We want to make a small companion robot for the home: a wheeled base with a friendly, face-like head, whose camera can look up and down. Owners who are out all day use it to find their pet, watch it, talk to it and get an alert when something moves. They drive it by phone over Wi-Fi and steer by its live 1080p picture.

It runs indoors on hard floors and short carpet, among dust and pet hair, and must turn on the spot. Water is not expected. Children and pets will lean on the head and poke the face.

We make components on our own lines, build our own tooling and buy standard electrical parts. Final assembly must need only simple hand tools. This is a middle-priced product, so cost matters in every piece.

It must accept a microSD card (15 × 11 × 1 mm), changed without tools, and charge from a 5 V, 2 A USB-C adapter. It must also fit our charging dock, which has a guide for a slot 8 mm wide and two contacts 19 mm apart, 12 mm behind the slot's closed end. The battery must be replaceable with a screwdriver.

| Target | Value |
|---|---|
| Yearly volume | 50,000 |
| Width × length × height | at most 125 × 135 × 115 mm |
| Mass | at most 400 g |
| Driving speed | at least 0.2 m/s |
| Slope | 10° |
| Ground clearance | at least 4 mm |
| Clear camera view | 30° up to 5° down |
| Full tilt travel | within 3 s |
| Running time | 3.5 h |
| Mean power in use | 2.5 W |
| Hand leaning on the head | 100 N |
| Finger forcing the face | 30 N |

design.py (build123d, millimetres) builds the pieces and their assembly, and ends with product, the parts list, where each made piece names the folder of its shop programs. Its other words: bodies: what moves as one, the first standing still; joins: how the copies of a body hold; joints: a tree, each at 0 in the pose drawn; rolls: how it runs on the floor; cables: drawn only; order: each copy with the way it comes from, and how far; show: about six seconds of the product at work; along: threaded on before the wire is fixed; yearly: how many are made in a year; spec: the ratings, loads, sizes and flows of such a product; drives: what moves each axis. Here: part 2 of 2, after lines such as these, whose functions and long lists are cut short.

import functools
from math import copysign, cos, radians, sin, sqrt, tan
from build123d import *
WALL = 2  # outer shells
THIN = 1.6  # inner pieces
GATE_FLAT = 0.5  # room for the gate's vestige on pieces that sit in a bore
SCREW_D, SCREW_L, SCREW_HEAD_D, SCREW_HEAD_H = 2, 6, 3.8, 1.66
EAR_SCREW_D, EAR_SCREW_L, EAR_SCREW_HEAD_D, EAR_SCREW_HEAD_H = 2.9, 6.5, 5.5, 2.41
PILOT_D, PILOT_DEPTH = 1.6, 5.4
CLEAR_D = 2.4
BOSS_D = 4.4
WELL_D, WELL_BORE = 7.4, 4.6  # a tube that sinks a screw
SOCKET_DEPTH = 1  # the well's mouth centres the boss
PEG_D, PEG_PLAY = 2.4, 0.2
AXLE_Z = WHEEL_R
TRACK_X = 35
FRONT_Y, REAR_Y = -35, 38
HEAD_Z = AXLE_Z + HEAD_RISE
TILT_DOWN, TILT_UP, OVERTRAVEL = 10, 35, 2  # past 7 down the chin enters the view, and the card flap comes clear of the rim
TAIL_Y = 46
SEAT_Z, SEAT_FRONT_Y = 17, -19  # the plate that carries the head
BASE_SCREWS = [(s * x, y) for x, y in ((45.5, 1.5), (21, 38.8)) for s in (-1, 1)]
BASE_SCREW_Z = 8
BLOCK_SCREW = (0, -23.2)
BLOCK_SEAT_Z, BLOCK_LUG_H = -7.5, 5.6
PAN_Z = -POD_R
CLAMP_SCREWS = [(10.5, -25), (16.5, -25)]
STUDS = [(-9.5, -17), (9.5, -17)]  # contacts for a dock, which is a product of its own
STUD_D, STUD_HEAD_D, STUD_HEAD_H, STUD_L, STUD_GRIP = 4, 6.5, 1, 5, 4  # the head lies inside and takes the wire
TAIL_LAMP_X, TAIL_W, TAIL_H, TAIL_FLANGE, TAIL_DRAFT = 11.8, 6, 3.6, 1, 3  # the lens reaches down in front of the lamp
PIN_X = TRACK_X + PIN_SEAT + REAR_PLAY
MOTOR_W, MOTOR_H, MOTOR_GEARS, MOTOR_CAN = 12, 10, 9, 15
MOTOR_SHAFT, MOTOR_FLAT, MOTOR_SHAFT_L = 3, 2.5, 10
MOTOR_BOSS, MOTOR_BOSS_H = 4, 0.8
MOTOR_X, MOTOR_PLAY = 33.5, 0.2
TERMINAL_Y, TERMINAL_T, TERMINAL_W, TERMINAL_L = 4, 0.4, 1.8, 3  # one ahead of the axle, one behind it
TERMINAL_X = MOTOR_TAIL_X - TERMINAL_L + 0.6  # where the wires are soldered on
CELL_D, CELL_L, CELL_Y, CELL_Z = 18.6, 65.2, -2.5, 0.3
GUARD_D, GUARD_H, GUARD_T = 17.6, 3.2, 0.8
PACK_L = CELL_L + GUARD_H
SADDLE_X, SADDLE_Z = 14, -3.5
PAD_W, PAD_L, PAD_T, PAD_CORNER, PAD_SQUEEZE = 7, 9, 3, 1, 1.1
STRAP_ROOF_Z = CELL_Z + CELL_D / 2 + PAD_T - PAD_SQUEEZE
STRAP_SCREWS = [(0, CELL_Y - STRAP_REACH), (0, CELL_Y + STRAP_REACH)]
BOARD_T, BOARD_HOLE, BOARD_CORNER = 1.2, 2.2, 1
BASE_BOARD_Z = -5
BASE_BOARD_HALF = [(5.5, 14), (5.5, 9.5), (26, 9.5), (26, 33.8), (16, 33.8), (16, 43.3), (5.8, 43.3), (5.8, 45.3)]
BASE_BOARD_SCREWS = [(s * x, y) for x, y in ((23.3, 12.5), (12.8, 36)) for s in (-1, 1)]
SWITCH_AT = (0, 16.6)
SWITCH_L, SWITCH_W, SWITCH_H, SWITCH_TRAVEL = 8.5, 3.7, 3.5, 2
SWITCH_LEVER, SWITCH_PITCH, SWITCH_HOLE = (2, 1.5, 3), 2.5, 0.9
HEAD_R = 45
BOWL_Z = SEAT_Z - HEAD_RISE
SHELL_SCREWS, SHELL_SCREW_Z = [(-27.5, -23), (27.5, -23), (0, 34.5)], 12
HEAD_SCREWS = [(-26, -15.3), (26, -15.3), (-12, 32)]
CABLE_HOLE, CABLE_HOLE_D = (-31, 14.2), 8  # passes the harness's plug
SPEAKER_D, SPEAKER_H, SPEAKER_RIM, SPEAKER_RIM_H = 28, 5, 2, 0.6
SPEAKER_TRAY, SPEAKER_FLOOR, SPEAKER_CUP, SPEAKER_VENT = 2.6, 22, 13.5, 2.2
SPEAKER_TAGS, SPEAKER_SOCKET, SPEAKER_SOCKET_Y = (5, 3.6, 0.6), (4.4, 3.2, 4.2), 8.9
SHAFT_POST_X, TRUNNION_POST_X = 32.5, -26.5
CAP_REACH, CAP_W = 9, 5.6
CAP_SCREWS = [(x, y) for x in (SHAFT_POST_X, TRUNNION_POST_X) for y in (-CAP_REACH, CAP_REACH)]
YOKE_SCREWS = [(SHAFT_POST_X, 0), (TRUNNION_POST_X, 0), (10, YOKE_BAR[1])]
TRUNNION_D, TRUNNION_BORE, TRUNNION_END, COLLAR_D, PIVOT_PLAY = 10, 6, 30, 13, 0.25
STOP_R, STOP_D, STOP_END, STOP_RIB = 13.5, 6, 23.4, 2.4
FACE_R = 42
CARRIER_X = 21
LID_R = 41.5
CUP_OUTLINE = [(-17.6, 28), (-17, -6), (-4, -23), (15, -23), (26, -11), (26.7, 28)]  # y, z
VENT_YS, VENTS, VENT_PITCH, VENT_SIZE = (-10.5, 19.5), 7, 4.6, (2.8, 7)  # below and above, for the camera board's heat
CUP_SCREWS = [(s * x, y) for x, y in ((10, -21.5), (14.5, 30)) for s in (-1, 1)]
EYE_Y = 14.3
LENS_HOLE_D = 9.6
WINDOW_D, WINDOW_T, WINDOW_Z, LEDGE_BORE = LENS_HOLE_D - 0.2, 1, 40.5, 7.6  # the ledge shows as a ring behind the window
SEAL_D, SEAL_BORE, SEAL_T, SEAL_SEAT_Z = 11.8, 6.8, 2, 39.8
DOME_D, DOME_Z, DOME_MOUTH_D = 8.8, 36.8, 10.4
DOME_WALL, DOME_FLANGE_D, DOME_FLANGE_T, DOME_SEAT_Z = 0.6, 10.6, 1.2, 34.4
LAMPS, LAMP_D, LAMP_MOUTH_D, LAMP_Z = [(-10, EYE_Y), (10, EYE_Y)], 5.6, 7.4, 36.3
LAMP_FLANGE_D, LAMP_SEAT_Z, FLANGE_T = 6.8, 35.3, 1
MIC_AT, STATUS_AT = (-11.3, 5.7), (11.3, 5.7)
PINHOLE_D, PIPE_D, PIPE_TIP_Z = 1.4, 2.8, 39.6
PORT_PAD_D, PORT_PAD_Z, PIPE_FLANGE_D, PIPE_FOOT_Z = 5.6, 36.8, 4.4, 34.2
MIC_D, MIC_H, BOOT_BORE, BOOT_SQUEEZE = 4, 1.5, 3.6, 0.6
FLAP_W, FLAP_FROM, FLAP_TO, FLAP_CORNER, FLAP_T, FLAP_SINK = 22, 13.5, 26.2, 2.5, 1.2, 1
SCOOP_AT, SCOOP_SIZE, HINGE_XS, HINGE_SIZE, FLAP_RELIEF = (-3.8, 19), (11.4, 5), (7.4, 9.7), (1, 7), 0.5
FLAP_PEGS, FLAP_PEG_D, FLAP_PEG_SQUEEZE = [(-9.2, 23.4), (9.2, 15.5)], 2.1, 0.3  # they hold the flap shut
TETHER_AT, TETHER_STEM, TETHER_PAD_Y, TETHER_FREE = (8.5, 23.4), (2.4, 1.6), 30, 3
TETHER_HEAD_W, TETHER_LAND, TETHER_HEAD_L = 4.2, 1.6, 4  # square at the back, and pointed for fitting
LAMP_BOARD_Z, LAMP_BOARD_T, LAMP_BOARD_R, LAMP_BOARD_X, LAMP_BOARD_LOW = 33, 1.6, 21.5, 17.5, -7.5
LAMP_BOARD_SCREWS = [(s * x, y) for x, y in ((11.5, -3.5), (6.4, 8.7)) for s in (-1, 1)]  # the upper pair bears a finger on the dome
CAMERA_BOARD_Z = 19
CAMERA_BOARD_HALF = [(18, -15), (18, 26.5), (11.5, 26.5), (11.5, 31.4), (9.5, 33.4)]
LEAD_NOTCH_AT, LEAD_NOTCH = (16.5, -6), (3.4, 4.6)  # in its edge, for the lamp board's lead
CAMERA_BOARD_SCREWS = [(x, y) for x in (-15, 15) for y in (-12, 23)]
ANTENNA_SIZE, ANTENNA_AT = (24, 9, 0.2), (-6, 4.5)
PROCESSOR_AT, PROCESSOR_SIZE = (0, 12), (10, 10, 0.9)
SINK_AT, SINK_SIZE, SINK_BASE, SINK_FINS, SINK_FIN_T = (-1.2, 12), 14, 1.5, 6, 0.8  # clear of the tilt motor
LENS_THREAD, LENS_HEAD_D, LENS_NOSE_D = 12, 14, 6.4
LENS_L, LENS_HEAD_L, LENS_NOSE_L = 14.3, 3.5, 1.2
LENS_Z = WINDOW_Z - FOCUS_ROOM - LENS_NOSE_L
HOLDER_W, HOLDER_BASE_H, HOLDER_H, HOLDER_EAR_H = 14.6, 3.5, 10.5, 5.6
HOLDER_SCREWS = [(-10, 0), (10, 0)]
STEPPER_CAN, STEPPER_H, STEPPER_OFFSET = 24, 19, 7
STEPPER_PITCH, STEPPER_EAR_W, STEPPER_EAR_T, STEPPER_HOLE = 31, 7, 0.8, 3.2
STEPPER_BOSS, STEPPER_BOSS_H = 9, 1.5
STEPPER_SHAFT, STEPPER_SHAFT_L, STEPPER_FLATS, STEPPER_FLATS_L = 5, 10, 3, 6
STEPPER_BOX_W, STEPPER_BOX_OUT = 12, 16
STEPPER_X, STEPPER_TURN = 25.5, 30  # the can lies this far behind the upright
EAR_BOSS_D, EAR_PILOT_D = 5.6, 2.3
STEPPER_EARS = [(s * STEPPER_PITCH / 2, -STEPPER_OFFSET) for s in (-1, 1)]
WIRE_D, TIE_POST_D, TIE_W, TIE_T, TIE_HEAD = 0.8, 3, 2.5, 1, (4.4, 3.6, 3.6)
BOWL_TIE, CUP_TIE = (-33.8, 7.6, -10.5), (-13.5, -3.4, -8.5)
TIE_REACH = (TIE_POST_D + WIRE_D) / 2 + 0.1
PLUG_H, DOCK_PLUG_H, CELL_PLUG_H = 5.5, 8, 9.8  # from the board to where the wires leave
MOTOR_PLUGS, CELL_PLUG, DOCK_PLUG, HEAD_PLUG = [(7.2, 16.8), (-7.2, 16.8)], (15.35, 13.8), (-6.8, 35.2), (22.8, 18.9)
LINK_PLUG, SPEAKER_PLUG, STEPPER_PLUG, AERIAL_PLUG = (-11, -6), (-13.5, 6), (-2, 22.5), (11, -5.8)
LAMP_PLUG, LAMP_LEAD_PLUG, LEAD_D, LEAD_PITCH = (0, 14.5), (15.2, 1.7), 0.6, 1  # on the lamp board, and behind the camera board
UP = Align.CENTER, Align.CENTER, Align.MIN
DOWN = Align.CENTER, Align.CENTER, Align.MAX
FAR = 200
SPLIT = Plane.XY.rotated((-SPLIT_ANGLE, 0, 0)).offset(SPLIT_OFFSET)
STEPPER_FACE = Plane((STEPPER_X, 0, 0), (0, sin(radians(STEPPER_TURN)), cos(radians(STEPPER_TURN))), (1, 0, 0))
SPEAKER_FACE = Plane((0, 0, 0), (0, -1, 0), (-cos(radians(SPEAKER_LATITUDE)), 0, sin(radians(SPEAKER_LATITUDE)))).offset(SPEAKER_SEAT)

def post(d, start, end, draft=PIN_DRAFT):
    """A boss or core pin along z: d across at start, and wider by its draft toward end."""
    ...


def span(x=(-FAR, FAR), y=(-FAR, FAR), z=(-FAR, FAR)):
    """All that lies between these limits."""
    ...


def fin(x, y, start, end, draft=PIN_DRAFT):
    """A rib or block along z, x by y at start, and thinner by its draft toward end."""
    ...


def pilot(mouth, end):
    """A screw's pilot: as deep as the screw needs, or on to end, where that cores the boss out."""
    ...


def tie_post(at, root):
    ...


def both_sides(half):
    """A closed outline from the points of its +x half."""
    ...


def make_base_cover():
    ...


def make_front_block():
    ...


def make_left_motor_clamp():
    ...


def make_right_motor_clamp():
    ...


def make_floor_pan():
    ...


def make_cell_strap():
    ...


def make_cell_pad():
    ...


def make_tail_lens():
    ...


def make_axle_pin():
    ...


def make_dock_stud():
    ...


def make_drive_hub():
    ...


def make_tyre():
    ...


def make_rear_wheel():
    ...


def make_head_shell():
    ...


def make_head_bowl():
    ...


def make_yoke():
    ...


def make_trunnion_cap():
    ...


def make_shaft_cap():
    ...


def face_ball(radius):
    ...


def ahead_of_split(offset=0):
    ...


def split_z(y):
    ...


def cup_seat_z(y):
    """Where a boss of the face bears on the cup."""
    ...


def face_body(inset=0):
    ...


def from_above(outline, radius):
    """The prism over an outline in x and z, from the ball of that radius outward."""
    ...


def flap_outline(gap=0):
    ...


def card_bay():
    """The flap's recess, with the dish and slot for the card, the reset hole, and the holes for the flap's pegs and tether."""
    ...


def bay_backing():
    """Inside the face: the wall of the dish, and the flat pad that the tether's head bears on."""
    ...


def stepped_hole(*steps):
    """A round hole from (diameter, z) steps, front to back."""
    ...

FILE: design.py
@functools.cache
def make_camera_face():
    tube_end = LAMP_BOARD_Z + 0.4
    with BuildPart() as inside:
        add(bay_backing())
        for places, d, end in (([(0, EYE_Y)], DOME_FLANGE_D + 2.4, tube_end), (LAMPS, LAMP_FLANGE_D + 2.4, tube_end),
                               ([MIC_AT, STATUS_AT], PORT_PAD_D, PORT_PAD_Z), (LAMP_BOARD_SCREWS, BOSS_D, LAMP_BOARD_Z), (CAMERA_BOARD_SCREWS, BOSS_D, CAMERA_BOARD_Z)):
            with Locations(*places):
                add(post(d, end, FACE_R))
        for x, y in CUP_SCREWS:
            with Locations((x, y)):
                add(post(BOSS_D, cup_seat_z(y), FACE_R))
        add(face_ball(FACE_R - WALL / 2), mode=Mode.INTERSECT)
    with BuildPart() as face:
        add(face_body())
        add(face_body(WALL), mode=Mode.SUBTRACT)
        add(inside.part)
        add(card_bay(), mode=Mode.SUBTRACT)
        add(stepped_hole((LENS_HOLE_D + 0.1, FACE_R), (LENS_HOLE_D, WINDOW_Z), (LEDGE_BORE, WINDOW_Z), (LEDGE_BORE, SEAL_SEAT_Z), (SEAL_D + 0.4, SEAL_SEAT_Z),
                         (SEAL_D + 0.5, LENS_Z)), mode=Mode.SUBTRACT)
        with Locations((0, EYE_Y)):
            add(stepped_hole((DOME_MOUTH_D + 0.3, FACE_R), (DOME_D + 0.2, DOME_SEAT_Z + 1), (DOME_D + 0.2, DOME_SEAT_Z), (DOME_FLANGE_D + 0.2, DOME_SEAT_Z),
                             (DOME_FLANGE_D + 0.3, LAMP_BOARD_Z)), mode=Mode.SUBTRACT)
        with Locations(*LAMPS):
            add(stepped_hole((LAMP_MOUTH_D + 0.4, FACE_R), (LAMP_MOUTH_D - 0.4, LAMP_Z + 0.7), (LAMP_D + 0.2, LAMP_Z), (LAMP_D + 0.2, LAMP_SEAT_Z), (LAMP_FLANGE_D + 0.2, LAMP_SEAT_Z),
                             (LAMP_FLANGE_D + 0.4, LAMP_BOARD_Z)), mode=Mode.SUBTRACT)
        with Locations(STATUS_AT):
            add(stepped_hole((PIPE_D + 0.2, FACE_R), (PIPE_D + 0.2, PORT_PAD_Z + 0.3), (PIPE_D + 0.6, PORT_PAD_Z)), mode=Mode.SUBTRACT)
        with Locations(MIC_AT):
            add(stepped_hole((2.6 * PINHOLE_D, FACE_R - 1), (PINHOLE_D, PIPE_TIP_Z - 0.6), (PINHOLE_D, PORT_PAD_Z)), mode=Mode.SUBTRACT)
        for (x, y), z in [*[(p, LAMP_BOARD_Z) for p in LAMP_BOARD_SCREWS], *[(p, CAMERA_BOARD_Z) for p in CAMERA_BOARD_SCREWS], *[(p, cup_seat_z(p[1])) for p in CUP_SCREWS]]:
            with Locations((x, y)):  # cored down to the wall
                add(pilot(z, sqrt((FACE_R - WALL) ** 2 - x * x - y * y) - 1), mode=Mode.SUBTRACT)
    return face.part


def cup_body(inset=0):
    """The box behind the lid; with an inset, the room inside."""
    with BuildPart() as body:
        with BuildSketch(Plane.YZ):
            Polygon(*CUP_OUTLINE, align=None)
            if inset:
                offset(amount=-inset, kind=Kind.INTERSECTION)
        extrude(amount=CARRIER_X, both=True)
        if inset:
            add(fin((inset - CARRIER_X, CARRIER_X - inset), (-HEAD_R, HEAD_R), split_z(-CARRIER_X), -HEAD_R), mode=Mode.INTERSECT)
        add(ahead_of_split(), mode=Mode.SUBTRACT)
    return body.part


def stepper_holes():
    with BuildPart() as holes:
        with BuildSketch(STEPPER_FACE):
            with Locations((0, -STEPPER_OFFSET)):
                Circle(STEPPER_CAN / 2 + 0.2)
                Rectangle(STEPPER_BOX_W + 0.6, STEPPER_BOX_OUT + 0.3, align=(Align.CENTER, Align.MAX))
            with Locations(*STEPPER_EARS):
                Circle(EAR_PILOT_D / 2)
        extrude(amount=CARRIER_X - 2 * THIN - STEPPER_X)
    return holes.part


def trunnion_bore():
    """Flared where the wires bend out."""
    return (post(TRUNNION_BORE, CARRIER_X - 2 * THIN, TRUNNION_END) + post(TRUNNION_BORE, TRUNNION_END - 1, TRUNNION_END, 35)).rotate(Axis.Y, -90)


@functools.cache
def make_carrier_cup():
    right = Plane((0, 0, 0), (0, 0, 1), (-1, 0, 0))
    stop = radians((TILT_UP - TILT_DOWN) / 2)
    with BuildPart() as cup:
        add(face_ball(LID_R))
        add(SPLIT.location * span(x=(-CARRIER_X, CARRIER_X), z=(-THIN, 0)), mode=Mode.INTERSECT)
        add(cup_body())
        add(cup_body(THIN), mode=Mode.SUBTRACT)
        add(tie_post(CUP_TIE, -HEAD_R) & cup_body(THIN / 2))
        with BuildSketch():
            with Locations(*[(0, y) for y in VENT_YS]):
                with GridLocations(VENT_PITCH, 0, VENTS, 1):
                    Rectangle(*VENT_SIZE)
        extrude(amount=-HEAD_R, mode=Mode.SUBTRACT)
        for x, y in CUP_SCREWS:
            seat = cup_seat_z(y)
            with Locations((x, y)):
                add(post(WELL_D - 0.6, seat + SOCKET_DEPTH, seat - THIN - 0.4, 1))
                add([post(BOSS_D + PEG_PLAY, seat, seat + SOCKET_DEPTH, 10), post(CLEAR_D, seat, seat - THIN, 0), post(WELL_BORE - 0.2, seat - THIN, seat - 3 * THIN, 3)], mode=Mode.SUBTRACT)
        with Locations(right):
            add(post(TRUNNION_D, CARRIER_X, TRUNNION_END, 0))
            add(post(COLLAR_D, -TRUNNION_POST_X - CAP_W / 2 - PIVOT_PLAY, CARRIER_X))
            with Locations((-STOP_R * sin(stop), -STOP_R * cos(stop))):
                add(post(STOP_D, STOP_END, CARRIER_X))
                add(post(STOP_D - 2 * THIN, CARRIER_X, STOP_END), mode=Mode.SUBTRACT)
        chamfer(cup.edges().group_by(Axis.X)[0], 0.4)
        with Locations(STEPPER_FACE):
            with Locations(*STEPPER_EARS):
                add(post(EAR_BOSS_D, -STEPPER_EAR_T, CARRIER_X - STEPPER_X))
        add([stepper_holes(), trunnion_bore()], mode=Mode.SUBTRACT)
    return cup.part


@functools.cache
def make_card_flap():
    floor, top = FACE_R - FLAP_SINK, FACE_R - FLAP_SINK + FLAP_T
    with BuildSketch(Plane.XZ) as relief:
        with Locations(SCOOP_AT):
            Ellipse(SCOOP_SIZE[0] / 2, SCOOP_SIZE[1] / 2)
        with Locations(*[(x, SCOOP_AT[1] + 2) for x in HINGE_XS]):
            SlotOverall(HINGE_SIZE[1], HINGE_SIZE[0], rotation=90)
    (x, z), (stem_w, stem_t), back = TETHER_AT, TETHER_STEM, TETHER_PAD_Y - TETHER_FREE
    with BuildPart() as flap:
        add(from_above(flap_outline(), floor))
        for peg_x, peg_z in FLAP_PEGS:
            tip = sqrt((FACE_R - WALL) ** 2 - peg_x ** 2 - peg_z ** 2) - 1
            with Locations(Plane((peg_x, 0, peg_z), z_dir=(0, 1, 0))):
                add(stepped_hole((FLAP_PEG_D, FACE_R), (FLAP_PEG_D, tip + 0.6), (FLAP_PEG_D - 2 * FLAP_PEG_SQUEEZE, tip)))
        with BuildSketch(Plane.XY.offset(z)):  # tether
            with Locations((x, 0)):
                Polygon(*both_sides([(stem_t / 2, back - TETHER_HEAD_L), (TETHER_HEAD_W / 2, back - TETHER_LAND), (TETHER_HEAD_W / 2, back), (stem_w / 2, back), (stem_w / 2, FACE_R)]), align=None)
        extrude(amount=stem_t / 2, both=True)
        add(face_ball(top), mode=Mode.INTERSECT)
        add(from_above(relief.sketch, top - FLAP_RELIEF), mode=Mode.SUBTRACT)
    return flap.part


def make_lens_window():
    with BuildPart() as window:
        Cylinder(WINDOW_D / 2, WINDOW_T, align=UP)
    return window.part


def make_lens_seal():
    with BuildPart() as seal:
        with BuildSketch():
            Circle(SEAL_D / 2)
            Circle(SEAL_BORE / 2, mode=Mode.SUBTRACT)
        extrude(amount=SEAL_T)
    return seal.part


def make_lamp_cover():
    with BuildPart() as cover:
        Cylinder(LAMP_FLANGE_D / 2, FLANGE_T, align=DOWN)
        split(bisect_by=Plane.YZ.offset(LAMP_FLANGE_D / 2 - GATE_FLAT), keep=Keep.BOTTOM)
        Cylinder(LAMP_D / 2, LAMP_Z - LAMP_SEAT_Z, align=UP)
        fillet(cover.edges().group_by(Axis.Z)[-1], 0.6)
    return cover.part


def make_light_pipe():
    with BuildPart() as pipe:
        Cylinder(PIPE_FLANGE_D / 2, FLANGE_T, align=DOWN)
        Cylinder(PIPE_D / 2, PIPE_TIP_Z - PORT_PAD_Z, align=UP)
        add(post(PIPE_D, PIPE_FOOT_Z - PORT_PAD_Z, -FLANGE_T, 3))
        fillet(pipe.edges().group_by(Axis.Z)[-1], 0.4)
    return pipe.part


def make_microphone_boot():
    with BuildPart() as boot:
        Cylinder(PORT_PAD_D / 2, PORT_PAD_Z - LAMP_BOARD_Z + BOOT_SQUEEZE, align=UP)
        Cylinder(BOOT_BORE / 2, MIC_H, align=UP, mode=Mode.SUBTRACT)
        chamfer(boot.edges().group_by(Axis.Z)[0].sort_by(SortBy.LENGTH)[0], 0.3)
        Cylinder(PINHOLE_D, PORT_PAD_D, align=UP, mode=Mode.SUBTRACT)
    return boot.part


# Boards, bare

def board(half, holes):
    with BuildPart() as plate:
        with BuildSketch() as outline:
            Polygon(*both_sides(half), align=None)
            fillet(outline.vertices(), BOARD_CORNER - 0.2)
            for places, d in holes:
                with Locations(*places):
                    Circle(d / 2, mode=Mode.SUBTRACT)
        extrude(amount=BOARD_T)
    return plate.part


def make_base_board():
    x, y = SWITCH_AT
    return board(BASE_BOARD_HALF, [(BASE_BOARD_SCREWS, BOARD_HOLE), ([(x + k * SWITCH_PITCH, y) for k in (-1, 0, 1)], SWITCH_HOLE)])


def make_camera_board():
    with BuildPart() as plate:
        add(board(CAMERA_BOARD_HALF, [(CAMERA_BOARD_SCREWS + HOLDER_SCREWS, BOARD_HOLE)]))
        with BuildSketch():
            with Locations((LEAD_NOTCH_AT[0] + BOARD_CORNER, LEAD_NOTCH_AT[1])):
                RectangleRounded(LEAD_NOTCH[0] + 2 * BOARD_CORNER, LEAD_NOTCH[1], BOARD_CORNER)
        extrude(amount=BOARD_T, mode=Mode.SUBTRACT)
    return plate.part


def make_lamp_board():
    with BuildPart() as plate:
        with BuildSketch() as outline:
            with Locations(Rot(Z=-90)):
                Circle(LAMP_BOARD_R)
            with Locations((0, LAMP_BOARD_LOW)):
                Rectangle(2 * LAMP_BOARD_X, FAR, align=(Align.CENTER, Align.MIN), mode=Mode.INTERSECT)
            with Locations((0, -LENS_HEAD_D / 2)):
                SlotCenterToCenter(LENS_HEAD_D, LENS_HEAD_D + 0.6, rotation=90, mode=Mode.SUBTRACT)
            fillet(outline.vertices().group_by(Axis.Y)[0], BOARD_CORNER)
            with Locations(*LAMP_BOARD_SCREWS):
                Circle(BOARD_HOLE / 2, mode=Mode.SUBTRACT)
        extrude(amount=LAMP_BOARD_T)
    return plate.part


# Bought parts

def tapping_screw(d, length, head_d, head_h):
    with BuildPart() as screw:
        add(stepped_hole((0.68 * head_d, head_h), (head_d, 0.58 * head_h), (head_d, 0), (d, 0), (d, 0.8 * d - length), (0.2 * d, -length)))
        with BuildSketch(Plane.XY.offset(head_h)):  # cross recess
            Rectangle(d, d / 4)
            Rectangle(d / 4, d)
        extrude(amount=-head_h / 2, mode=Mode.SUBTRACT)
    return screw.part


def make_screw():
    return tapping_screw(SCREW_D, SCREW_L, SCREW_HEAD_D, SCREW_HEAD_H)


def make_ear_screw():
    return tapping_screw(EAR_SCREW_D, EAR_SCREW_L, EAR_SCREW_HEAD_D, EAR_SCREW_HEAD_H)


def make_drive_motor():
    end = -MOTOR_GEARS - MOTOR_CAN
    with BuildPart() as motor:
        Box(MOTOR_W, MOTOR_H, 1.5, align=DOWN)  # front plate
        with Locations((0, 0, 1 - MOTOR_GEARS)):
            Box(MOTOR_W, MOTOR_H, 1, align=DOWN)
        with Locations((MOTOR_W / 2 - 1.1, 1.1 - MOTOR_H / 2, -0.5), (1.1 - MOTOR_W / 2, MOTOR_H / 2 - 1.1, -0.5)):
            Cylinder(1, MOTOR_GEARS - 1, align=DOWN)  # posts between the plates
        with Locations((-1.8, -1.8, 0.8 - MOTOR_GEARS)):
            Cylinder(2.9, 3.2, align=UP)  # a middle gear
        Cylinder(MOTOR_BOSS / 2, MOTOR_BOSS_H, align=UP)
        Cylinder(MOTOR_SHAFT / 2 + 0.03, 4, mode=Mode.SUBTRACT)
        with BuildSketch(Plane.XY.offset(-MOTOR_GEARS)):
            Circle(MOTOR_W / 2)
            Rectangle(MOTOR_W + 1, MOTOR_H, mode=Mode.INTERSECT)
        extrude(amount=-MOTOR_CAN)
        with Locations((0, 0, end)):
            Cylinder(2.5, 1, align=DOWN)  # rear bearing
        with Locations((-TERMINAL_Y, 0, end), (TERMINAL_Y, 0, end)):
            Box(TERMINAL_T, TERMINAL_W, TERMINAL_L, align=DOWN)
    return motor.part


def make_drive_shaft():
    with BuildPart() as shaft:
        add(post(MOTOR_SHAFT, -4.5, MOTOR_SHAFT_L, 0))
        with Locations((0, MOTOR_FLAT - MOTOR_SHAFT / 2, MOTOR_BOSS_H + 0.2)):
            Box(MOTOR_SHAFT, MOTOR_SHAFT, MOTOR_SHAFT_L, align=(Align.CENTER, Align.MIN, Align.MIN), mode=Mode.SUBTRACT)
        with BuildSketch(Plane.XY.offset(-4.5)):
            Circle(3.3)
            with PolarLocations(3.5, 22):
                Rectangle(0.9, 0.5)  # teeth of the last gear
        extrude(amount=2.8)
    return shaft.part


def make_tilt_motor():
    with BuildPart() as motor:
        with Locations((0, -STEPPER_OFFSET)):
            Cylinder(STEPPER_CAN / 2, STEPPER_H, align=DOWN)
        fillet(motor.edges().group_by(Axis.Z)[0], 0.8)
        with BuildSketch():
            with Locations((0, -STEPPER_OFFSET)):
                SlotCenterToCenter(STEPPER_PITCH, STEPPER_EAR_W)
            with Locations(*STEPPER_EARS):
                Circle(STEPPER_HOLE / 2, mode=Mode.SUBTRACT)
        extrude(amount=-STEPPER_EAR_T)
        Cylinder(STEPPER_BOSS / 2, STEPPER_BOSS_H, align=UP)
        Cylinder(STEPPER_SHAFT / 2 + 0.05, 12, mode=Mode.SUBTRACT)  # the shaft's bearing
    return motor.part


def make_tilt_motor_cover():
    with BuildPart() as cover:
        with Locations((0, -STEPPER_OFFSET - STEPPER_BOX_OUT, 1 - STEPPER_H)):
            Box(STEPPER_BOX_W, STEPPER_BOX_OUT, STEPPER_H - 2.5, align=(Align.CENTER, Align.MIN, Align.MIN))
        fillet(cover.edges().filter_by(Axis.Z), 1)
        with Locations((0, -STEPPER_OFFSET)):
            Cylinder(STEPPER_CAN / 2, STEPPER_H, align=DOWN, mode=Mode.SUBTRACT)
    return cover.part


def make_tilt_shaft():
    with BuildPart() as shaft:
        add(post(STEPPER_SHAFT, -5.5, STEPPER_SHAFT_L, 0))
        with Locations((0, 0, STEPPER_SHAFT_L)):
            with GridLocations(0, STEPPER_FLATS + STEPPER_SHAFT, 1, 2):
                Box(STEPPER_SHAFT, STEPPER_SHAFT, STEPPER_FLATS_L, align=DOWN, mode=Mode.SUBTRACT)
    return shaft.part


def make_speaker():
    a, b, g = SPEAKER_D / 2 - SPEAKER_RIM - 0.8, SPEAKER_FLOOR / 2, -SPEAKER_RIM_H
    with BuildPart() as speaker:
        with BuildSketch(Plane.XZ):  # gasket, cone and dome in front; basket and magnet behind
            Polygon((0, -1), (SPEAKER_CUP * 0.36, 0.6 - SPEAKER_TRAY), (a, g), (a + 0.8, g), (a + 0.8, 0), (SPEAKER_D / 2, 0), (SPEAKER_D / 2, g - 0.5), (a + 0.5, g - 0.5),
                    (b + 0.4, -SPEAKER_TRAY - 0.5), (SPEAKER_CUP / 2, -SPEAKER_TRAY - 0.5), (SPEAKER_CUP / 2, -SPEAKER_H), (0, -SPEAKER_H), align=None)
        revolve(axis=Axis.Z)
        with Locations((0, 0, -SPEAKER_TRAY - 0.5)):
            with PolarLocations((SPEAKER_CUP + SPEAKER_FLOOR) / 4, 6):
                Cylinder(SPEAKER_VENT / 2, 0.5, align=UP, mode=Mode.SUBTRACT)
            with Locations((0, SPEAKER_SOCKET_Y)):
                Box(*SPEAKER_TAGS, align=DOWN)  # terminal board
                with Locations((0, 0, -SPEAKER_TAGS[2])):
                    Box(*SPEAKER_SOCKET, align=DOWN)
    return speaker.part


def make_lens():
    with BuildPart() as lens:
        Cylinder(LENS_THREAD / 2, LENS_L, align=DOWN)
        Cylinder(LENS_HEAD_D / 2, LENS_HEAD_L, align=DOWN)
        Cylinder(LENS_NOSE_D / 2, LENS_NOSE_L, align=UP)
        fillet(lens.edges().group_by(Axis.Z)[-1], 1)
    return lens.part


def make_lens_holder():
    with BuildPart() as holder:
        Box(HOLDER_W, HOLDER_W, HOLDER_BASE_H, align=UP)
        Cylinder(HOLDER_W / 2 - 0.1, HOLDER_H, align=UP)
        with BuildSketch():
            SlotCenterToCenter(2 * HOLDER_SCREWS[1][0], BOSS_D)
            with Locations(*HOLDER_SCREWS):
                Circle(PILOT_D / 2, mode=Mode.SUBTRACT)
        extrude(amount=HOLDER_EAR_H)
        Cylinder(LENS_THREAD / 2, HOLDER_H, align=UP, mode=Mode.SUBTRACT)
        Box(LENS_THREAD + 0.4, LENS_THREAD + 0.4, HOLDER_BASE_H - 1, align=UP, mode=Mode.SUBTRACT)  # room for the image sensor
    return holder.part


def make_processor():
    with BuildPart() as chip:
        Box(*PROCESSOR_SIZE, align=DOWN)
    return chip.part


def make_heat_sink():
    with BuildPart() as sink:
        Box(SINK_SIZE, SINK_SIZE, SINK_BASE, align=DOWN)
        with GridLocations((SINK_SIZE - SINK_FIN_T) / (SINK_FINS - 1), 0, SINK_FINS, 1):  # the fins stand upright in use
            Box(SINK_FIN_T, SINK_SIZE, SINK_SIZE, align=DOWN)
    return sink.part


def make_sensor_dome():
    rise = DOME_Z - DOME_SEAT_Z + DOME_FLANGE_T
    with BuildPart() as dome:
        with BuildSketch(Plane.XZ):
            SlotCenterToCenter(2 * rise, DOME_D, rotation=90)
            Rectangle(DOME_FLANGE_D, 2 * DOME_FLANGE_T)
            SlotCenterToCenter(2 * rise, DOME_D - 2 * DOME_WALL, rotation=90, mode=Mode.SUBTRACT)
            Rectangle(FAR, FAR, align=(Align.MIN, Align.MIN), mode=Mode.INTERSECT)
        revolve(axis=Axis.Z)
    return dome.part


def make_microphone():
    with BuildPart() as capsule:
        Cylinder(MIC_D / 2, MIC_H, align=UP)
        fillet(capsule.edges().group_by(Axis.Z)[-1], 0.25)
    return capsule.part


def make_antenna():
    with BuildPart() as antenna:
        Box(*ANTENNA_SIZE, align=UP)
    return antenna.part


def make_cable_tie():
    """Drawn up round its post and four wires."""
    width, length, height = TIE_HEAD
    with BuildSketch() as bundle:
        Circle(TIE_POST_D / 2 + 0.03)
        with Locations((0, TIE_REACH)):
            SlotOverall(4 * WIRE_D + 0.3, WIRE_D + 0.1)
        Polygon(*both_sides([(TIE_POST_D / 2 + 0.03, 0), (2 * WIRE_D + 0.15, TIE_REACH)]), align=None)
    with BuildPart() as tie:
        with BuildSketch():
            with Locations((0, TIE_REACH / 4)):
                RectangleRounded(4 * WIRE_D + 0.3 + 2 * TIE_T, TIE_POST_D + WIRE_D + 0.2 + 2 * TIE_T, TIE_T + 0.4)
        extrude(amount=TIE_W / 2, both=True)
        with Locations((0, -TIE_POST_D / 2 - 0.3)):
            Box(width, length, height, align=(Align.CENTER, Align.MAX, Align.CENTER))
        extrude(bundle.sketch, height, both=True, mode=Mode.SUBTRACT)
    return tie.part


def make_cell():
    with BuildPart() as cell:
        Cylinder(CELL_D / 2, CELL_L, align=DOWN)
        fillet(cell.edges().filter_by(GeomType.CIRCLE), 0.8)
    return cell.part


def make_cell_guard():
    room = GUARD_H - GUARD_T
    with BuildPart() as guard:
        Cylinder(GUARD_D / 2, GUARD_H, align=UP)
        Cylinder(GUARD_D / 2 - 2.5, room, align=UP, mode=Mode.SUBTRACT)  # inside the spacer ring
        with Locations((-2.2, 0, room)):
            Box(3, 4.4, 1.1, align=DOWN)  # twin transistor
        with Locations((2.4, 0, room)):
            Box(1.6, 2.9, 1.1, align=DOWN)  # monitor chip
    return guard.part


def make_switch_body():
    lever_x, lever_y, _ = SWITCH_LEVER
    with BuildPart() as body:
        Box(SWITCH_L, SWITCH_W, SWITCH_H, align=UP)
        with Locations((0, 0, SWITCH_H)):
            Box(lever_x + SWITCH_TRAVEL, lever_y + 0.2, 1, align=DOWN, mode=Mode.SUBTRACT)
        with GridLocations(SWITCH_PITCH, 0, 3, 1):
            Box(0.6, 0.4, 3.2, align=DOWN)
    return body.part


def make_switch_lever():
    lever_x, lever_y, reach = SWITCH_LEVER
    with BuildPart() as lever:
        with Locations((-SWITCH_TRAVEL / 2, 0, SWITCH_H - 0.95)):
            Box(lever_x, lever_y, reach + 0.95, align=UP)
    return lever.part


# Places
BASE = Pos(0, 0, AXLE_Z)
HEAD = Pos(0, 0, HEAD_Z)
CARRIER = HEAD * Rot(90, 0, 0)
OVER = Rot(180, 0, 0)
STEPPER = CARRIER * STEPPER_FACE.location
CELL = BASE * Pos(PACK_L / 2 - GUARD_H, CELL_Y, CELL_Z) * Rot(0, 90, 0)
SWITCH = BASE * Pos(*SWITCH_AT, BASE_BOARD_Z) * OVER


def outward(side, x, y):
    """On an axle, with z pointing out of that side: 1 is the robot's left, -1 its right."""
    return Plane((side * x, y, AXLE_Z), (0, side, 0), (side, 0, 0)).location


SCREWS = {
    "lamp": [CARRIER * Pos(*p, LAMP_BOARD_Z - LAMP_BOARD_T) * OVER for p in LAMP_BOARD_SCREWS],
    "holder": [CARRIER * Pos(*p, CAMERA_BOARD_Z - BOARD_T) * OVER for p in HOLDER_SCREWS],
    "camera": [CARRIER * Pos(*p, CAMERA_BOARD_Z - BOARD_T) * OVER for p in CAMERA_BOARD_SCREWS],
    "cup": [CARRIER * Pos(x, y, cup_seat_z(y) - THIN) * OVER for x, y in CUP_SCREWS],
    "yoke": [HEAD * Pos(*p, BOWL_Z) * OVER for p in YOKE_SCREWS],
    "caps": [HEAD * Pos(*p, WALL) for p in CAP_SCREWS],
    "shell": [HEAD * Pos(*p, SHELL_SCREW_Z - WALL) * OVER for p in SHELL_SCREWS],
    "head": [BASE * Pos(*p, SEAT_Z - WALL) * OVER for p in HEAD_SCREWS],
    "clamps": [BASE * Pos(s * x, y, WALL) for s in (1, -1) for x, y in CLAMP_SCREWS],
    "board": [BASE * Pos(*p, BASE_BOARD_Z + BOARD_T) for p in BASE_BOARD_SCREWS],
    "strap": [BASE * Pos(*p, SADDLE_Z + THIN) for p in STRAP_SCREWS],
    "base": [BASE * Pos(*p, BASE_SCREW_Z - WALL) * OVER for p in BASE_SCREWS],
    "block": [BASE * Pos(*BLOCK_SCREW, BLOCK_SEAT_Z - WALL) * OVER],
}

if __name__ == "__main__":
    screw, ear_screw, lamp_cover, tail_lens, stud = make_screw(), make_ear_screw(), make_lamp_cover(), make_tail_lens(), make_dock_stud()
    motor, shaft, hub, tyre, rear_wheel, pin = make_drive_motor(), make_drive_shaft(), make_drive_hub(), make_tyre(), make_rear_wheel(), make_axle_pin()
    assembly = Compound(children=[
        BASE * make_floor_pan(),  # Floor pan-1
        BASE * make_base_cover(),  # Base cover-1
        BASE * make_front_block(),  # Front block-1
        *[outward(s, MOTOR_X, FRONT_Y) * motor for s in (1, -1)],  # Drive motor
        *[outward(s, MOTOR_X, FRONT_Y) * shaft for s in (1, -1)],  # Drive motor shaft
        BASE * make_left_motor_clamp(),  # Left motor clamp-1
        BASE * make_right_motor_clamp(),  # Right motor clamp-1
        *[outward(s, TRACK_X, FRONT_Y) * hub for s in (1, -1)],  # Drive hub
        *[outward(s, TRACK_X, FRONT_Y) * tyre for s in (1, -1)],  # Tyre
        *[outward(s, TRACK_X, REAR_Y) * rear_wheel for s in (1, -1)],  # Rear wheel
        *[outward(s, PIN_X, REAR_Y) * pin for s in (1, -1)],  # Axle pin

        *[BASE * Pos(*p, PAN_Z + STUD_GRIP) * stud for p in STUDS],  # Dock stud
        CELL * make_cell(),  # Battery-1
        CELL * make_cell_guard(),  # Protection board-1
        BASE * Pos(0, CELL_Y, STRAP_ROOF_Z - PAD_T) * make_cell_pad(),  # Battery pad-1
        BASE * make_cell_strap(),  # Battery strap-1
        BASE * Pos(0, 0, BASE_BOARD_Z) * make_base_board(),  # Base board-1
        SWITCH * make_switch_body(),  # Power switch-1
        SWITCH * make_switch_lever(),  # Power switch lever-1
        *[BASE * Pos(s * TAIL_LAMP_X, TAIL_Y - WALL / 2 - 0.04, -TAIL_H) * tail_lens for s in (1, -1)],  # Tail lens
        HEAD * make_head_bowl(),  # Head bowl-1
        HEAD * make_head_shell(),  # Head shell-1
        HEAD * SPEAKER_FACE.location * make_speaker(),  # Speaker-1
        HEAD * make_yoke(),  # Yoke-1
        HEAD * Pos(SHAFT_POST_X, 0, 0) * make_shaft_cap(),  # Shaft cap-1
        HEAD * Pos(TRUNNION_POST_X, 0, 0) * make_trunnion_cap(),  # Trunnion cap-1
        CARRIER * make_camera_face(),  # Camera face-1
        CARRIER * make_carrier_cup(),  # Carrier cup-1
        CARRIER * make_card_flap(),  # Card flap-1
        CARRIER * Pos(0, 0, WINDOW_Z) * make_lens_window(),  # Lens window-1
        CARRIER * Pos(0, 0, SEAL_SEAT_Z - SEAL_T) * make_lens_seal(),  # Lens seal-1
        CARRIER * Pos(0, EYE_Y, DOME_SEAT_Z - DOME_FLANGE_T) * make_sensor_dome(),  # Sensor dome-1
        *[CARRIER * Pos(*p, LAMP_SEAT_Z) * lamp_cover for p in LAMPS],  # Lamp cover
        CARRIER * Pos(*STATUS_AT, PORT_PAD_Z) * make_light_pipe(),  # Light pipe-1
        CARRIER * Pos(0, 0, LAMP_BOARD_Z - LAMP_BOARD_T) * make_lamp_board(),  # Lamp board-1
        CARRIER * Pos(*MIC_AT, LAMP_BOARD_Z) * make_microphone(),  # Microphone-1
        CARRIER * Pos(*MIC_AT, LAMP_BOARD_Z) * make_microphone_boot(),  # Microphone boot-1
        CARRIER * Pos(0, 0, CAMERA_BOARD_Z - BOARD_T) * make_camera_board(),  # Camera board-1
        CARRIER * Pos(*PROCESSOR_AT, CAMERA_BOARD_Z - BOARD_T) * make_processor(),  # Video processor-1
        CARRIER * Pos(*SINK_AT, CAMERA_BOARD_Z - BOARD_T - PROCESSOR_SIZE[2]) * make_heat_sink(),  # Heat sink-1
        CARRIER * Pos(0, 0, CAMERA_BOARD_Z) * make_lens_holder(),  # Lens holder-1
        CARRIER * Pos(0, 0, LENS_Z) * make_lens(),  # Camera lens-1
        CARRIER * Pos(*ANTENNA_AT, CUP_OUTLINE[2][1] + THIN) * make_antenna(),  # Antenna-1
        *[place * make_cable_tie() for place in (HEAD * Pos(BOWL_TIE), CARRIER * Pos(CUP_TIE))],  # Cable tie
        STEPPER * make_tilt_motor(),  # Tilt motor-1
        STEPPER * make_tilt_motor_cover(),  # Tilt motor cover-1
        HEAD * Plane((STEPPER_X, 0, 0), (0, 1, 0), (1, 0, 0)).location * make_tilt_shaft(),  # Tilt motor shaft-1
        *[STEPPER * Pos(*p) * ear_screw for p in STEPPER_EARS],  # Motor screw
        *[place * screw for places in SCREWS.values() for place in places],  # Screw
    ])


def made(name, material, finish):
    return {name: {"folder": name.lower().replace(" ", "_"), "material": material, "finish": finish}}


def bought(name, finish, material, grams, **more):
    return {"bought": name, "finish": finish, "material": material, "grams": grams, **more}


def screws(where):
    """The copies of the screws at that place."""
    places = [name for name, group in SCREWS.items() for _ in group]
    return [f"Screw-{number}" for number, name in enumerate(places, 1) if name == where]


def pair(name):
    return [f"{name}-1", f"{name}-2"]


def put(copies, way, travel=30):
    return {"put": [copies] if isinstance(copies, str) else copies, "from": list(way), "travel": travel}


def tied(copy):
    return {"put": [copy], "in_place": "tied"}


def group(name, first, *steps):
    return {"group": name, "steps": [{"put": [first]}, *steps]}


def loom(d, colours, *stretches, pin_pitch=None):
    """Wires side by side. A stretch is a body, a place, and points there: where, which way the wires run, and which way they lie apart. At both ends they spread to pin_pitch."""
    wires, route = [], [(body, place, *point) for body, place, *points in stretches for point in points]
    pitches = [pin_pitch if pin_pitch and k in (0, len(route) - 1) else d + 0.05 for k in range(len(route))]
    for number, colour in enumerate(colours.split()):
        aside = number - (len(colours.split()) - 1) / 2
        through = [[body, list((place * Pos(Vector(at) + Vector(across) * aside * pitch)).position), list((place * Pos(way)).position - place.position)]
                   for (body, place, at, way, across), pitch in zip(route, pitches)]
        wires.append({"d": d, "finish": f"{colour} plastic", "through": through})
    return wires


def base_plug(plug, way, across, height=PLUG_H):
    return (*plug, BASE_BOARD_Z + BOARD_T + height), way, across


def camera_plug(plug, across):
    return (*plug, CAMERA_BOARD_Z - BOARD_T - PLUG_H), ABOVE, across


def trunnion(y, across):
    """Through the hollow pivot."""
    return [((x, y, 0), LEFT, across) for x in (-TRUNNION_END, THIN - CARRIER_X)]


def beside(tie, way):
    """Between a tie and its post."""
    x, y, z = tie
    return [((x, y + TIE_REACH, z + way[2] * s * TIE_W / 2), way, LEFT) for s in (-1, 1)]


def over_cell(x):
    """Under the face's swing, and over the cell."""
    return [((x, CELL_Y - 11.2, 4), (0, 0.5, 0.9), LEFT), ((x, CELL_Y, 11), BEHIND, LEFT)]


def motor_pair(side, plug):
    """The inner wire ends on the motor's rear terminal, and the outer passes over this to the front one. Red is on the same terminal of both motors."""
    x, y = side * TERMINAL_X, FRONT_Y + TERMINAL_T / 2
    rear, front = [(x, y + TERMINAL_Y, 0)], [(x, y - TERMINAL_Y, 0), (x, y + TERMINAL_Y, TERMINAL_W)]
    wires = loom(WIRE_D, "red black", ("frame", BASE, ((side * 6.7, -21, -0.4), BEHIND, LEFT), *over_cell(side * 6.7), ((side * 7, 10, 9), (0, 1, -0.3), LEFT), base_plug(plug, BELOW, LEFT)))
    for wire, end in zip(wires, (rear, front) if side > 0 else (front, rear)):
        wire["through"] = [["frame", list((BASE * Pos(at)).position), list(BEHIND)] for at in end] + wire["through"]
    return wires


LEFT, RIGHT, BEHIND, AHEAD, ABOVE, BELOW = (1, 0, 0), (-1, 0, 0), (0, 1, 0), (0, -1, 0), (0, 0, 1), (0, 0, -1)
SIDES = [("left", 1, 1), ("right", 2, -1)]
WHITE, BLACK = "white plastic", "gloss black plastic"
GEARMOTOR = "micro metal gear motor N20, 3 V, 100:1, 150 rpm, 0.8 A at stall, with suppression capacitor"
TILT_MOTOR = "geared stepper motor 24BYJ48, 5 V, 0.2 A, 64:1"
SLIDE_SWITCH = "slide switch SPDT 50 V 0.3 A"

product = {
    "name": "Wheeled companion pet robot",
    "yearly": 50000,
    "pieces": {
        **made("Floor pan", "ABS", WHITE),
        **made("Base cover", "ABS", WHITE),
        **made("Front block", "ABS", WHITE),
        **made("Left motor clamp", "ABS", WHITE),
        **made("Right motor clamp", "ABS", WHITE),
        **made("Drive hub", "ABS", WHITE),
        **made("Tyre", "TPE", "black rubber"),
        **made("Rear wheel", "acetal (POM)", WHITE),
        **made("Axle pin", "cold-heading steel C10C", "zinc steel"),
        **made("Dock stud", "brass C260", "nickel"),
        **made("Battery pad", "foam", "black foam"),
        **made("Battery strap", "ABS", WHITE),
        **made("Base board", "FR4", "green plastic"),
        **made("Tail lens", "PC", "clear"),
        **made("Head bowl", "ABS", WHITE),
        **made("Head shell", "ABS", BLACK),
        **made("Yoke", "ABS", WHITE),
        **made("Shaft cap", "ABS", WHITE),
        **made("Trunnion cap", "ABS", WHITE),
        **made("Camera face", "ABS", BLACK),
        **made("Carrier cup", "ABS", BLACK),
        **made("Card flap", "TPE", "black rubber"),
        **made("Lens window", "PC", "clear"),
        **made("Lens seal", "foam", "black foam"),
        **made("Lamp cover", "PC", "clear"),
        **made("Light pipe", "PC", "clear"),
        **made("Microphone boot", "silicone", "black rubber"),
        **made("Lamp board", "FR4", "black plastic"),
        **made("Camera board", "FR4", "green plastic"),
        "Drive motor": bought(GEARMOTOR, "steel", "steel", 8.5),
        "Drive motor shaft": bought(GEARMOTOR, "steel", "steel", 1.5),
        "Tilt motor": bought(TILT_MOTOR, "zinc steel", "steel", 24),
        "Tilt motor cover": bought(TILT_MOTOR, "blue plastic", "PA6", 1),
        "Tilt motor shaft": bought(TILT_MOTOR, "brass", "brass", 2),
        "Battery": bought("lithium-ion cell 18650, 3.7 V 3.4 Ah, with tabs", "blue plastic", "steel", 48),
        "Protection board": bought("round protection board for one lithium cell, 5 A, with thermistor and spacer ring", "green plastic", "FR4", 1.2),
        "Power switch": bought(SLIDE_SWITCH, "steel", "steel", 0.4),
        "Power switch lever": bought(SLIDE_SWITCH, "black plastic", "acetal", 0.1),
        "Speaker": bought("speaker 28 x 5, 8 ohm 1 W, with gasket and keyed socket", "black plastic", "steel", 5.5),
        "Microphone": bought("electret microphone capsule 4 x 1.5", "aluminium", "aluminium", 0.1),
        "Sensor dome": bought("Fresnel dome for a motion sensor, 8.8 mm", BLACK, "HDPE", 0.2),
        "Video processor": bought("1080p video processor, QFN-88, 1 W", "black plastic", "epoxy", 0.25),
        "Heat sink": bought("heat sink 14 x 14 x 14, black anodised, with thermal tape", "black paint", "aluminium", 3),
        "Antenna": bought("flexible Wi-Fi antenna 2.4 GHz with coaxial lead", "black plastic", "PET", 0.4),
        "Cable tie": bought("cable tie 2.5 x 100", "white plastic", "PA6", 0.1),
        "Camera lens": bought("board lens M12 x 0.5, 2.8 mm, 110 degrees, with infrared-cut filter", "black plastic", "PC", 3.5,
                              threads=[{"male": True, "d": LENS_THREAD, "pitch": 0.5, "from": [0, 0, -LENS_HEAD_L], "to": [0, 0, -LENS_L]}]),
        "Lens holder": bought("lens holder M12 x 0.5, screws 20 apart", "black plastic", "PC", 1.2,
                              threads=[{"male": False, "d": LENS_THREAD, "pitch": 0.5, "from": [0, 0, HOLDER_H], "to": [0, 0, HOLDER_BASE_H - 1]}]),
        "Motor screw": {"bought": f"TAPPING {EAR_SCREW_D}x{EAR_SCREW_L}"},
        "Screw": {"bought": f"TAPPING {SCREW_D}x{SCREW_L}"},
    },
    "bodies": {
        "frame": ["Floor pan-1"],
        "carrier": ["Camera face-1", "Carrier cup-1", "Card flap-1", "Lens window-1", "Lens seal-1", "Sensor dome-1", *pair("Lamp cover"), "Light pipe-1", "Lamp board-1",
                    "Microphone-1", "Microphone boot-1", "Camera board-1", "Video processor-1", "Heat sink-1", "Lens holder-1", "Camera lens-1", "Antenna-1", "Cable tie-2",
                    "Tilt motor-1", "Tilt motor cover-1", *pair("Motor screw"), *screws("lamp"), *screws("holder"), *screws("camera"), *screws("cup")],
        **{f"{side} drive": [f"Drive motor shaft-{n}", f"Drive hub-{n}", f"Tyre-{n}"] for side, n, _ in SIDES},
        **{f"{side} rear": [f"Rear wheel-{n}"] for side, n, _ in SIDES},
        "switch lever": ["Power switch lever-1"],
    },
    "joins": [
        *[[f"{inner}-{n}", outer.format(n), "press"] for n in (1, 2) for inner, outer in (
            ("Drive motor shaft", "Drive hub-{}"), ("Drive hub", "Tyre-{}"), ("Axle pin", "Floor pan-1"), ("Dock stud", "Floor pan-1"))],
        ["Microphone-1", "Microphone boot-1", "press"],
        *[[clear, "Camera face-1", "glue"] for clear in ("Lens window-1", "Light pipe-1", *pair("Lamp cover"))],
        ["Lens seal-1", "Camera face-1", "glue"],
        ["Card flap-1", "Camera face-1", "snap"],
        ["Tilt motor shaft-1", "Shaft cap-1", "clamp"],
        ["Heat sink-1", "Video processor-1", "glue"],
        ["Camera lens-1", "Lens holder-1", "glue"],  # a drop on the thread, once it is focused
        ["Speaker-1", "Head shell-1", "glue"],
        ["Antenna-1", "Carrier cup-1", "glue"],
        ["Cable tie-1", "Head bowl-1", "tie"],
        ["Cable tie-2", "Carrier cup-1", "tie"],
        ["Battery pad-1", "Battery strap-1", "glue"],
        ["Protection board-1", "Battery-1", "glue"],  # its tabs are also spot-welded to the cell, and a shrunk sleeve wraps both
        ["Microphone-1", "Lamp board-1", "solder"],
        ["Video processor-1", "Camera board-1", "solder"],
        ["Power switch-1", "Base board-1", "solder"],
    ],
    "joints": [
        *[{"name": f"{side} wheel", "type": "hinge", "on": "frame", "moves": f"{side} drive", "at": [s * TRACK_X, FRONT_Y, AXLE_Z], "axis": [1, 0, 0]} for side, _, s in SIDES],
        *[{"name": f"{side} rear wheel", "type": "hinge", "on": "frame", "moves": f"{side} rear", "at": [s * TRACK_X, REAR_Y, AXLE_Z], "axis": [1, 0, 0]} for side, _, s in SIDES],
        # The tilt homes against ribs that stand past each end of its range; without power the motor's gears hold it.
        {"name": "tilt", "type": "hinge", "on": "frame", "moves": "carrier", "at": [0, 0, HEAD_Z], "axis": [-1, 0, 0], "range": [-TILT_DOWN, TILT_UP]},
        {"name": "power", "type": "slide", "on": "frame", "moves": "switch lever", "at": list(SWITCH.position), "axis": [1, 0, 0], "range": [0, SWITCH_TRAVEL]},
    ],
    "drives": [
        *[{"joint": f"{side} wheel", "by": [f"Drive motor-{n}", f"Drive motor shaft-{n}"], "rated": 0.015, "peak": 0.05, "speed": 820} for side, n, _ in SIDES],
        {"joint": "tilt", "by": ["Tilt motor-1", "Tilt motor shaft-1"], "rated": 0.025, "peak": 0.03, "speed": 20},
    ],
    "rolls": {"along": list(AHEAD), "wheels": [*[[f"{side} wheel", f"Tyre-{n}"] for side, n, _ in SIDES], *[[f"{side} rear wheel", f"Rear wheel-{n}"] for side, n, _ in SIDES]]},
    # Inlet: 5 V 2 A from the USB-C socket, or from the dock studs by a 2 A plug and fuse -> charger on the base board, 0.5 A; and the head's converter, 0.55 A in use, 1.3 A at most.
    # Cell, 3.3 to 4.2 V <-> protection board, 5 A <-> three wires, with the thermistor, and a 3 A plug <-> 4 A fuse: 0.8 A in use; 2.9 A with both wheels held and all switched on.
    # Cell -> transistor worked by the power switch, which cuts all drives -> 3.0 V 0.1 A for the controller, and the dual H-bridge.
    # Bridge, 1 A a side, limited to 0.6 A -> one pair to each drive motor: 0.2 A at rated torque, 0.55 A at peak. The controller reads both currents and ends a jam.
    # Inlet, or else the cell -> transistor worked by the controller, which shuts the head down below 3.3 V -> boost converter, 5 V 1.2 A, of which 0.94 A at most is taken.
    # 5 V -> tail lamps, 0.04 A; with the serial pair -> head harness, 0.9 A -> camera board: 3.3 V 0.5 A, 1.8 V 0.2 A and 1.0 V 0.5 A converters, 2.8 and 1.2 V for the image sensor.
    # Camera board: dual H-bridge -> five wires -> tilt motor, 0.2 A; amplifier -> speaker pair; Wi-Fi module -> coaxial lead -> antenna.
    # Camera board -> six wires -> lamp board: white lamps (5 V, 0.1 A), status light, motion sensor and microphone.
    # Head harness and lamp lead run pin to like pin, red on pin 1. Harness: red 5 V, black ground, yellow data to the head, green data from it.
    # Lamp lead: red 5 V, black ground, yellow lamps, green status light, blue motion, white microphone.
    # Each lead that crosses a seam has a service loop: cup, shell and top can be held 50 off while it is plugged.
    "cables": [
        *loom(WIRE_D, "red black yellow green",
              ("frame", BASE, base_plug(HEAD_PLUG, ABOVE, AHEAD), ((17, 23, 10), (-0.8, 0.6, 0.1), (-0.4, -0.4, -0.9)), ((4, 27, 12.8), RIGHT, (0, 0.7, -0.8)), ((-14, 16, 12.8), (-0.7, -0.7, -0.1), (-0.7, 0.7, 0)),
               ((-24, 12.6, 10.5), RIGHT, BEHIND), ((CABLE_HOLE[0] - 0.5, CABLE_HOLE[1] - 1, SEAT_Z), (-0.3, -0.25, 1), (0.7, 0.7, 0.4))),
              ("frame", HEAD, *beside(BOWL_TIE, ABOVE), ((-38, 5.2, -2.6), (0, -0.9, 0.45), (0.2, 0.45, 0.9))),
              ("carrier", CARRIER, *trunnion(-0.6, ABOVE), *beside(CUP_TIE, BELOW), ((-7.5, -1.2, -16), (1, -0.1, 0), ABOVE), ((0, -7.5, -11), (0.7, -0.5, 0.5), (-0.7, -0.7, 0.3)),
               ((10, -11.5, -5.5), (1, -0.1, 0.3), AHEAD), ((16, -12.5, 1), ABOVE, AHEAD), ((9, -12.5, 7), RIGHT, AHEAD), ((-3, -12.5, 0), (-1, 0, -0.2), AHEAD),
               ((-11, -8.5, 4), (-0.3, 0.6, 0.75), (-0.8, -0.6, 0.1)), camera_plug(LINK_PLUG, RIGHT))),
        *loom(WIRE_D, "red black", ("frame", HEAD * SPEAKER_FACE.location, ((0, SPEAKER_SOCKET_Y, -SPEAKER_TRAY - 0.5 - SPEAKER_TAGS[2] - SPEAKER_SOCKET[2]), BELOW, BEHIND)),
              ("frame", HEAD, ((-23.5, 6, 19), (0, 1, 0.15), ABOVE), ((-25.5, 20, 21), (0, 1, -0.4), (0, 0.4, 1)), ((-26, 30, 2), BELOW, BEHIND), ((-28, 22, -12), (-0.3, -1, -0.1), BELOW),
               ((-35.5, 14, -1.5), (-0.4, -0.6, 0.7), (0, -0.75, -0.65)), ((-38.5, 5, 1.8), AHEAD, BELOW)),
              ("carrier", CARRIER, *trunnion(1, BELOW), ((-3, 2, -2), (1, 0.1, 0), BELOW), ((3.5, 11, -1), BEHIND, BELOW), ((-7, 21, -2), RIGHT, BELOW),
               ((-16.5, 14, 0), AHEAD, (0.3, 0, -1)), camera_plug(SPEAKER_PLUG, LEFT))),
        *loom(WIRE_D, "red orange yellow pink blue", ("carrier", STEPPER, ((0, 2 - STEPPER_OFFSET - STEPPER_BOX_OUT, 1 - STEPPER_H), BELOW, LEFT)),
              ("carrier", CARRIER, ((-10, 18, -12), RIGHT, (0, 0.3, 1)), ((-17, 11.5, -11), AHEAD, ABOVE), ((-7, 5, -9), LEFT, ABOVE), ((3, 11, -6), BEHIND, ABOVE),
               ((-1, 22, -1), (-0.3, 0.4, 0.85), (0.85, -0.3, 0.4)), camera_plug(STEPPER_PLUG, LEFT))),
        *loom(1.1, "grey", ("carrier", CARRIER, ((*ANTENNA_AT, CUP_OUTLINE[2][1] + THIN + ANTENNA_SIZE[2] + 0.55), BEHIND, LEFT), ((-0.5, 10.5, -18.5), LEFT, LEFT), ((5.5, 4.5, -15.5), AHEAD, LEFT),
                            ((7, -6, -12), (0.6, -0.5, 0.6), LEFT), ((17, -8, -1), ABOVE, LEFT), ((9, -8.5, 6), (-1, 0, -0.3), LEFT), ((0, -7.5, 3.5), RIGHT, LEFT), ((-6, -6.5, 9), ABOVE, LEFT),
                            ((AERIAL_PLUG[0] - 1.5, AERIAL_PLUG[1], CAMERA_BOARD_Z - BOARD_T - 2.4), LEFT, LEFT))),
        *loom(LEAD_D, "red black yellow green blue white",
              ("carrier", CARRIER, ((*LAMP_PLUG, LAMP_BOARD_Z - LAMP_BOARD_T - PLUG_H), BELOW, RIGHT), ((1, 17.5, 22.5), (0.2, 1, 0), (-1, 0.2, 0)), ((8, 20, 23.5), (0.85, -0.55, 0.1), (0.55, 0.85, 0)),
               ((13, 5, 26), (0.4, -0.9, 0.1), (0.9, 0.4, 0)), ((15.5, -4.5, 26), (0.3, -0.6, -0.75), (0.6, 0.7, -0.35)), ((*LEAD_NOTCH_AT, CAMERA_BOARD_Z), BELOW, BEHIND),
               ((11, -6, 11), RIGHT, BEHIND), ((6, -1.5, 10.5), BEHIND, LEFT), ((11, 3, 9), LEFT, AHEAD), camera_plug(LAMP_LEAD_PLUG, AHEAD)), pin_pitch=LEAD_PITCH),
        *[wire for s, plug in zip((1, -1), MOTOR_PLUGS) for wire in motor_pair(s, plug)],
        *[wire for (x, y), colour, s in zip(STUDS, ("black", "yellow"), (-1, 1)) for wire in loom(1.1, colour, (
            "frame", BASE, ((x, y, PAN_Z + STUD_GRIP + STUD_HEAD_H), ABOVE, LEFT), *over_cell(x), ((DOCK_PLUG[0] + 2 * s, 28, 10.5), BEHIND, LEFT),
            base_plug((DOCK_PLUG[0] + s, DOCK_PLUG[1]), BELOW, LEFT, DOCK_PLUG_H)))],
        *loom(1.3, "black", ("frame", CELL, ((0, 0, -CELL_L), BELOW, LEFT), ((-3.6, 3.6, -CELL_L - 5.1), (-1, 1, 0), LEFT),
                             *[((-7.2, 7.2, z), ABOVE, LEFT) for z in (-CELL_L, -2)], ((-6.2, 6.2, GUARD_H), (0.3, -0.3, 1), LEFT))),
        *loom(1.3, "black white red", ("frame", BASE, ((PACK_L / 2, CELL_Y - 1.5, 4), (1, 0.15, 0), ABOVE), ((PACK_L / 2 + 6, 3.9, 5), BEHIND, ABOVE),
                                       ((PACK_L / 2, 10.5, 8), (-1, 0.3, 0.3), ABOVE), ((22.5, 12, 12.8), (-1, 0.15, 0), ABOVE), base_plug(CELL_PLUG, BELOW, RIGHT, CELL_PLUG_H))),
    ],
    # The studs get their plugged lead before they are pressed in from inside. The harness and the speaker's pair go through the trunnion before the carrier is closed.
    # The lamp board goes in with its lead, which lies in the camera board's notch and is plugged behind it. Pivots and rear axles are greased. Wiring and grease have no step
    "order": [
        group("lamp board", "Lamp board-1", put("Microphone-1", AHEAD), put("Microphone boot-1", AHEAD)),
        group("camera", "Camera board-1", put("Video processor-1", BEHIND), put("Lens holder-1", AHEAD), put(screws("holder"), BEHIND), put("Heat sink-1", BEHIND),
              put("Camera lens-1", AHEAD)),
        group("cup", "Carrier cup-1", put("Antenna-1", AHEAD, 60), tied("Cable tie-2"),
              put(["Tilt motor-1", "Tilt motor cover-1", "Tilt motor shaft-1"], LEFT), put(pair("Motor screw"), LEFT)),
        group("carrier", "Camera face-1", put("Lens window-1", AHEAD), put(["Lens seal-1", "Light pipe-1", "Sensor dome-1", *pair("Lamp cover")], BEHIND, 50),
              put("Card flap-1", ABOVE), put("@lamp board", BEHIND, 50), put(screws("lamp"), BEHIND, 50), put("@camera", BEHIND, 50), put(screws("camera"), BEHIND),
              put("@cup", BEHIND, 50), put(screws("cup"), BEHIND, 60)),
        group("shell", "Head shell-1", put("Speaker-1", -SPEAKER_FACE.z_dir, 60)),
        group("head", "Head bowl-1", put("Yoke-1", ABOVE, 50), put(screws("yoke"), BELOW), put("@carrier", ABOVE, 80), put(["Shaft cap-1", "Trunnion cap-1"], ABOVE, 60),
              put(screws("caps"), ABOVE, 60), tied("Cable tie-1"), {"put": ["@shell"], "path": [[0, 0, 2.2], [0, -2.5, 3], [0, 0, 60]]}, put(screws("shell"), BELOW, 50)),
        group("top", "Base cover-1", put("@head", ABOVE, 50), put(screws("head"), BELOW)),
        *[group(f"{side} wheel", f"Drive hub-{n}", put(f"Tyre-{n}", (-s, 0, 0), 40)) for side, n, s in SIDES],
        group("base board", "Base board-1", put(["Power switch-1", "Power switch lever-1"], BELOW)),
        group("battery", "Battery-1", put("Protection board-1", LEFT)),
        group("strap", "Battery strap-1", put("Battery pad-1", BELOW)),
        # The pan and the battery come from the component lines, which have the hand press and the spot welder
        group("pan", "Floor pan-1", put(pair("Dock stud"), ABOVE, 40), *[put([f"Drive motor-{n}", f"Drive motor shaft-{n}"], ABOVE) for n in (1, 2)],
              put(["Left motor clamp-1", "Right motor clamp-1"], ABOVE), put(screws("clamps"), ABOVE),
              *[put(part, (s, 0, 0), 50) for side, n, s in SIDES for part in (f"@{side} wheel", f"Rear wheel-{n}", f"Axle pin-{n}")]),
        {"put": ["@pan"]},
        put("@base board", ABOVE, 40),
        put(screws("board"), ABOVE, 40),
        put(pair("Tail lens"), ABOVE),
        put("@battery", ABOVE, 40),
        put("@strap", ABOVE, 40),
        put(screws("strap"), ABOVE, 40),
        put("@top", ABOVE, 50),
        put(screws("base"), BELOW, 40),
        put("Front block-1", AHEAD, 50),
        put(screws("block"), BELOW),
    ],
    "show": [
        {"light": True, "seconds": 0.5},
        {"move": {"roll": 250}, "seconds": 1.5},
        {"move": {"tilt": TILT_UP}, "seconds": 1.8},
        {"move": {"tilt": -TILT_DOWN, "roll": 0}, "seconds": 2.3},
    ],
    # It carries no payload: the loads are brief ones, of a hand that leans on the head and a finger that forces the face.
    "spec": {"size": [110, 121, 101], "grams": 350, "volts": 3.7, "watts": 2.5, "run_hours": 3.5,
             "loads": [{"on": "Head shell-1", "newtons": 100, "way": list(BELOW)}, {"joint": "tilt", "newtons": 30}]},
}
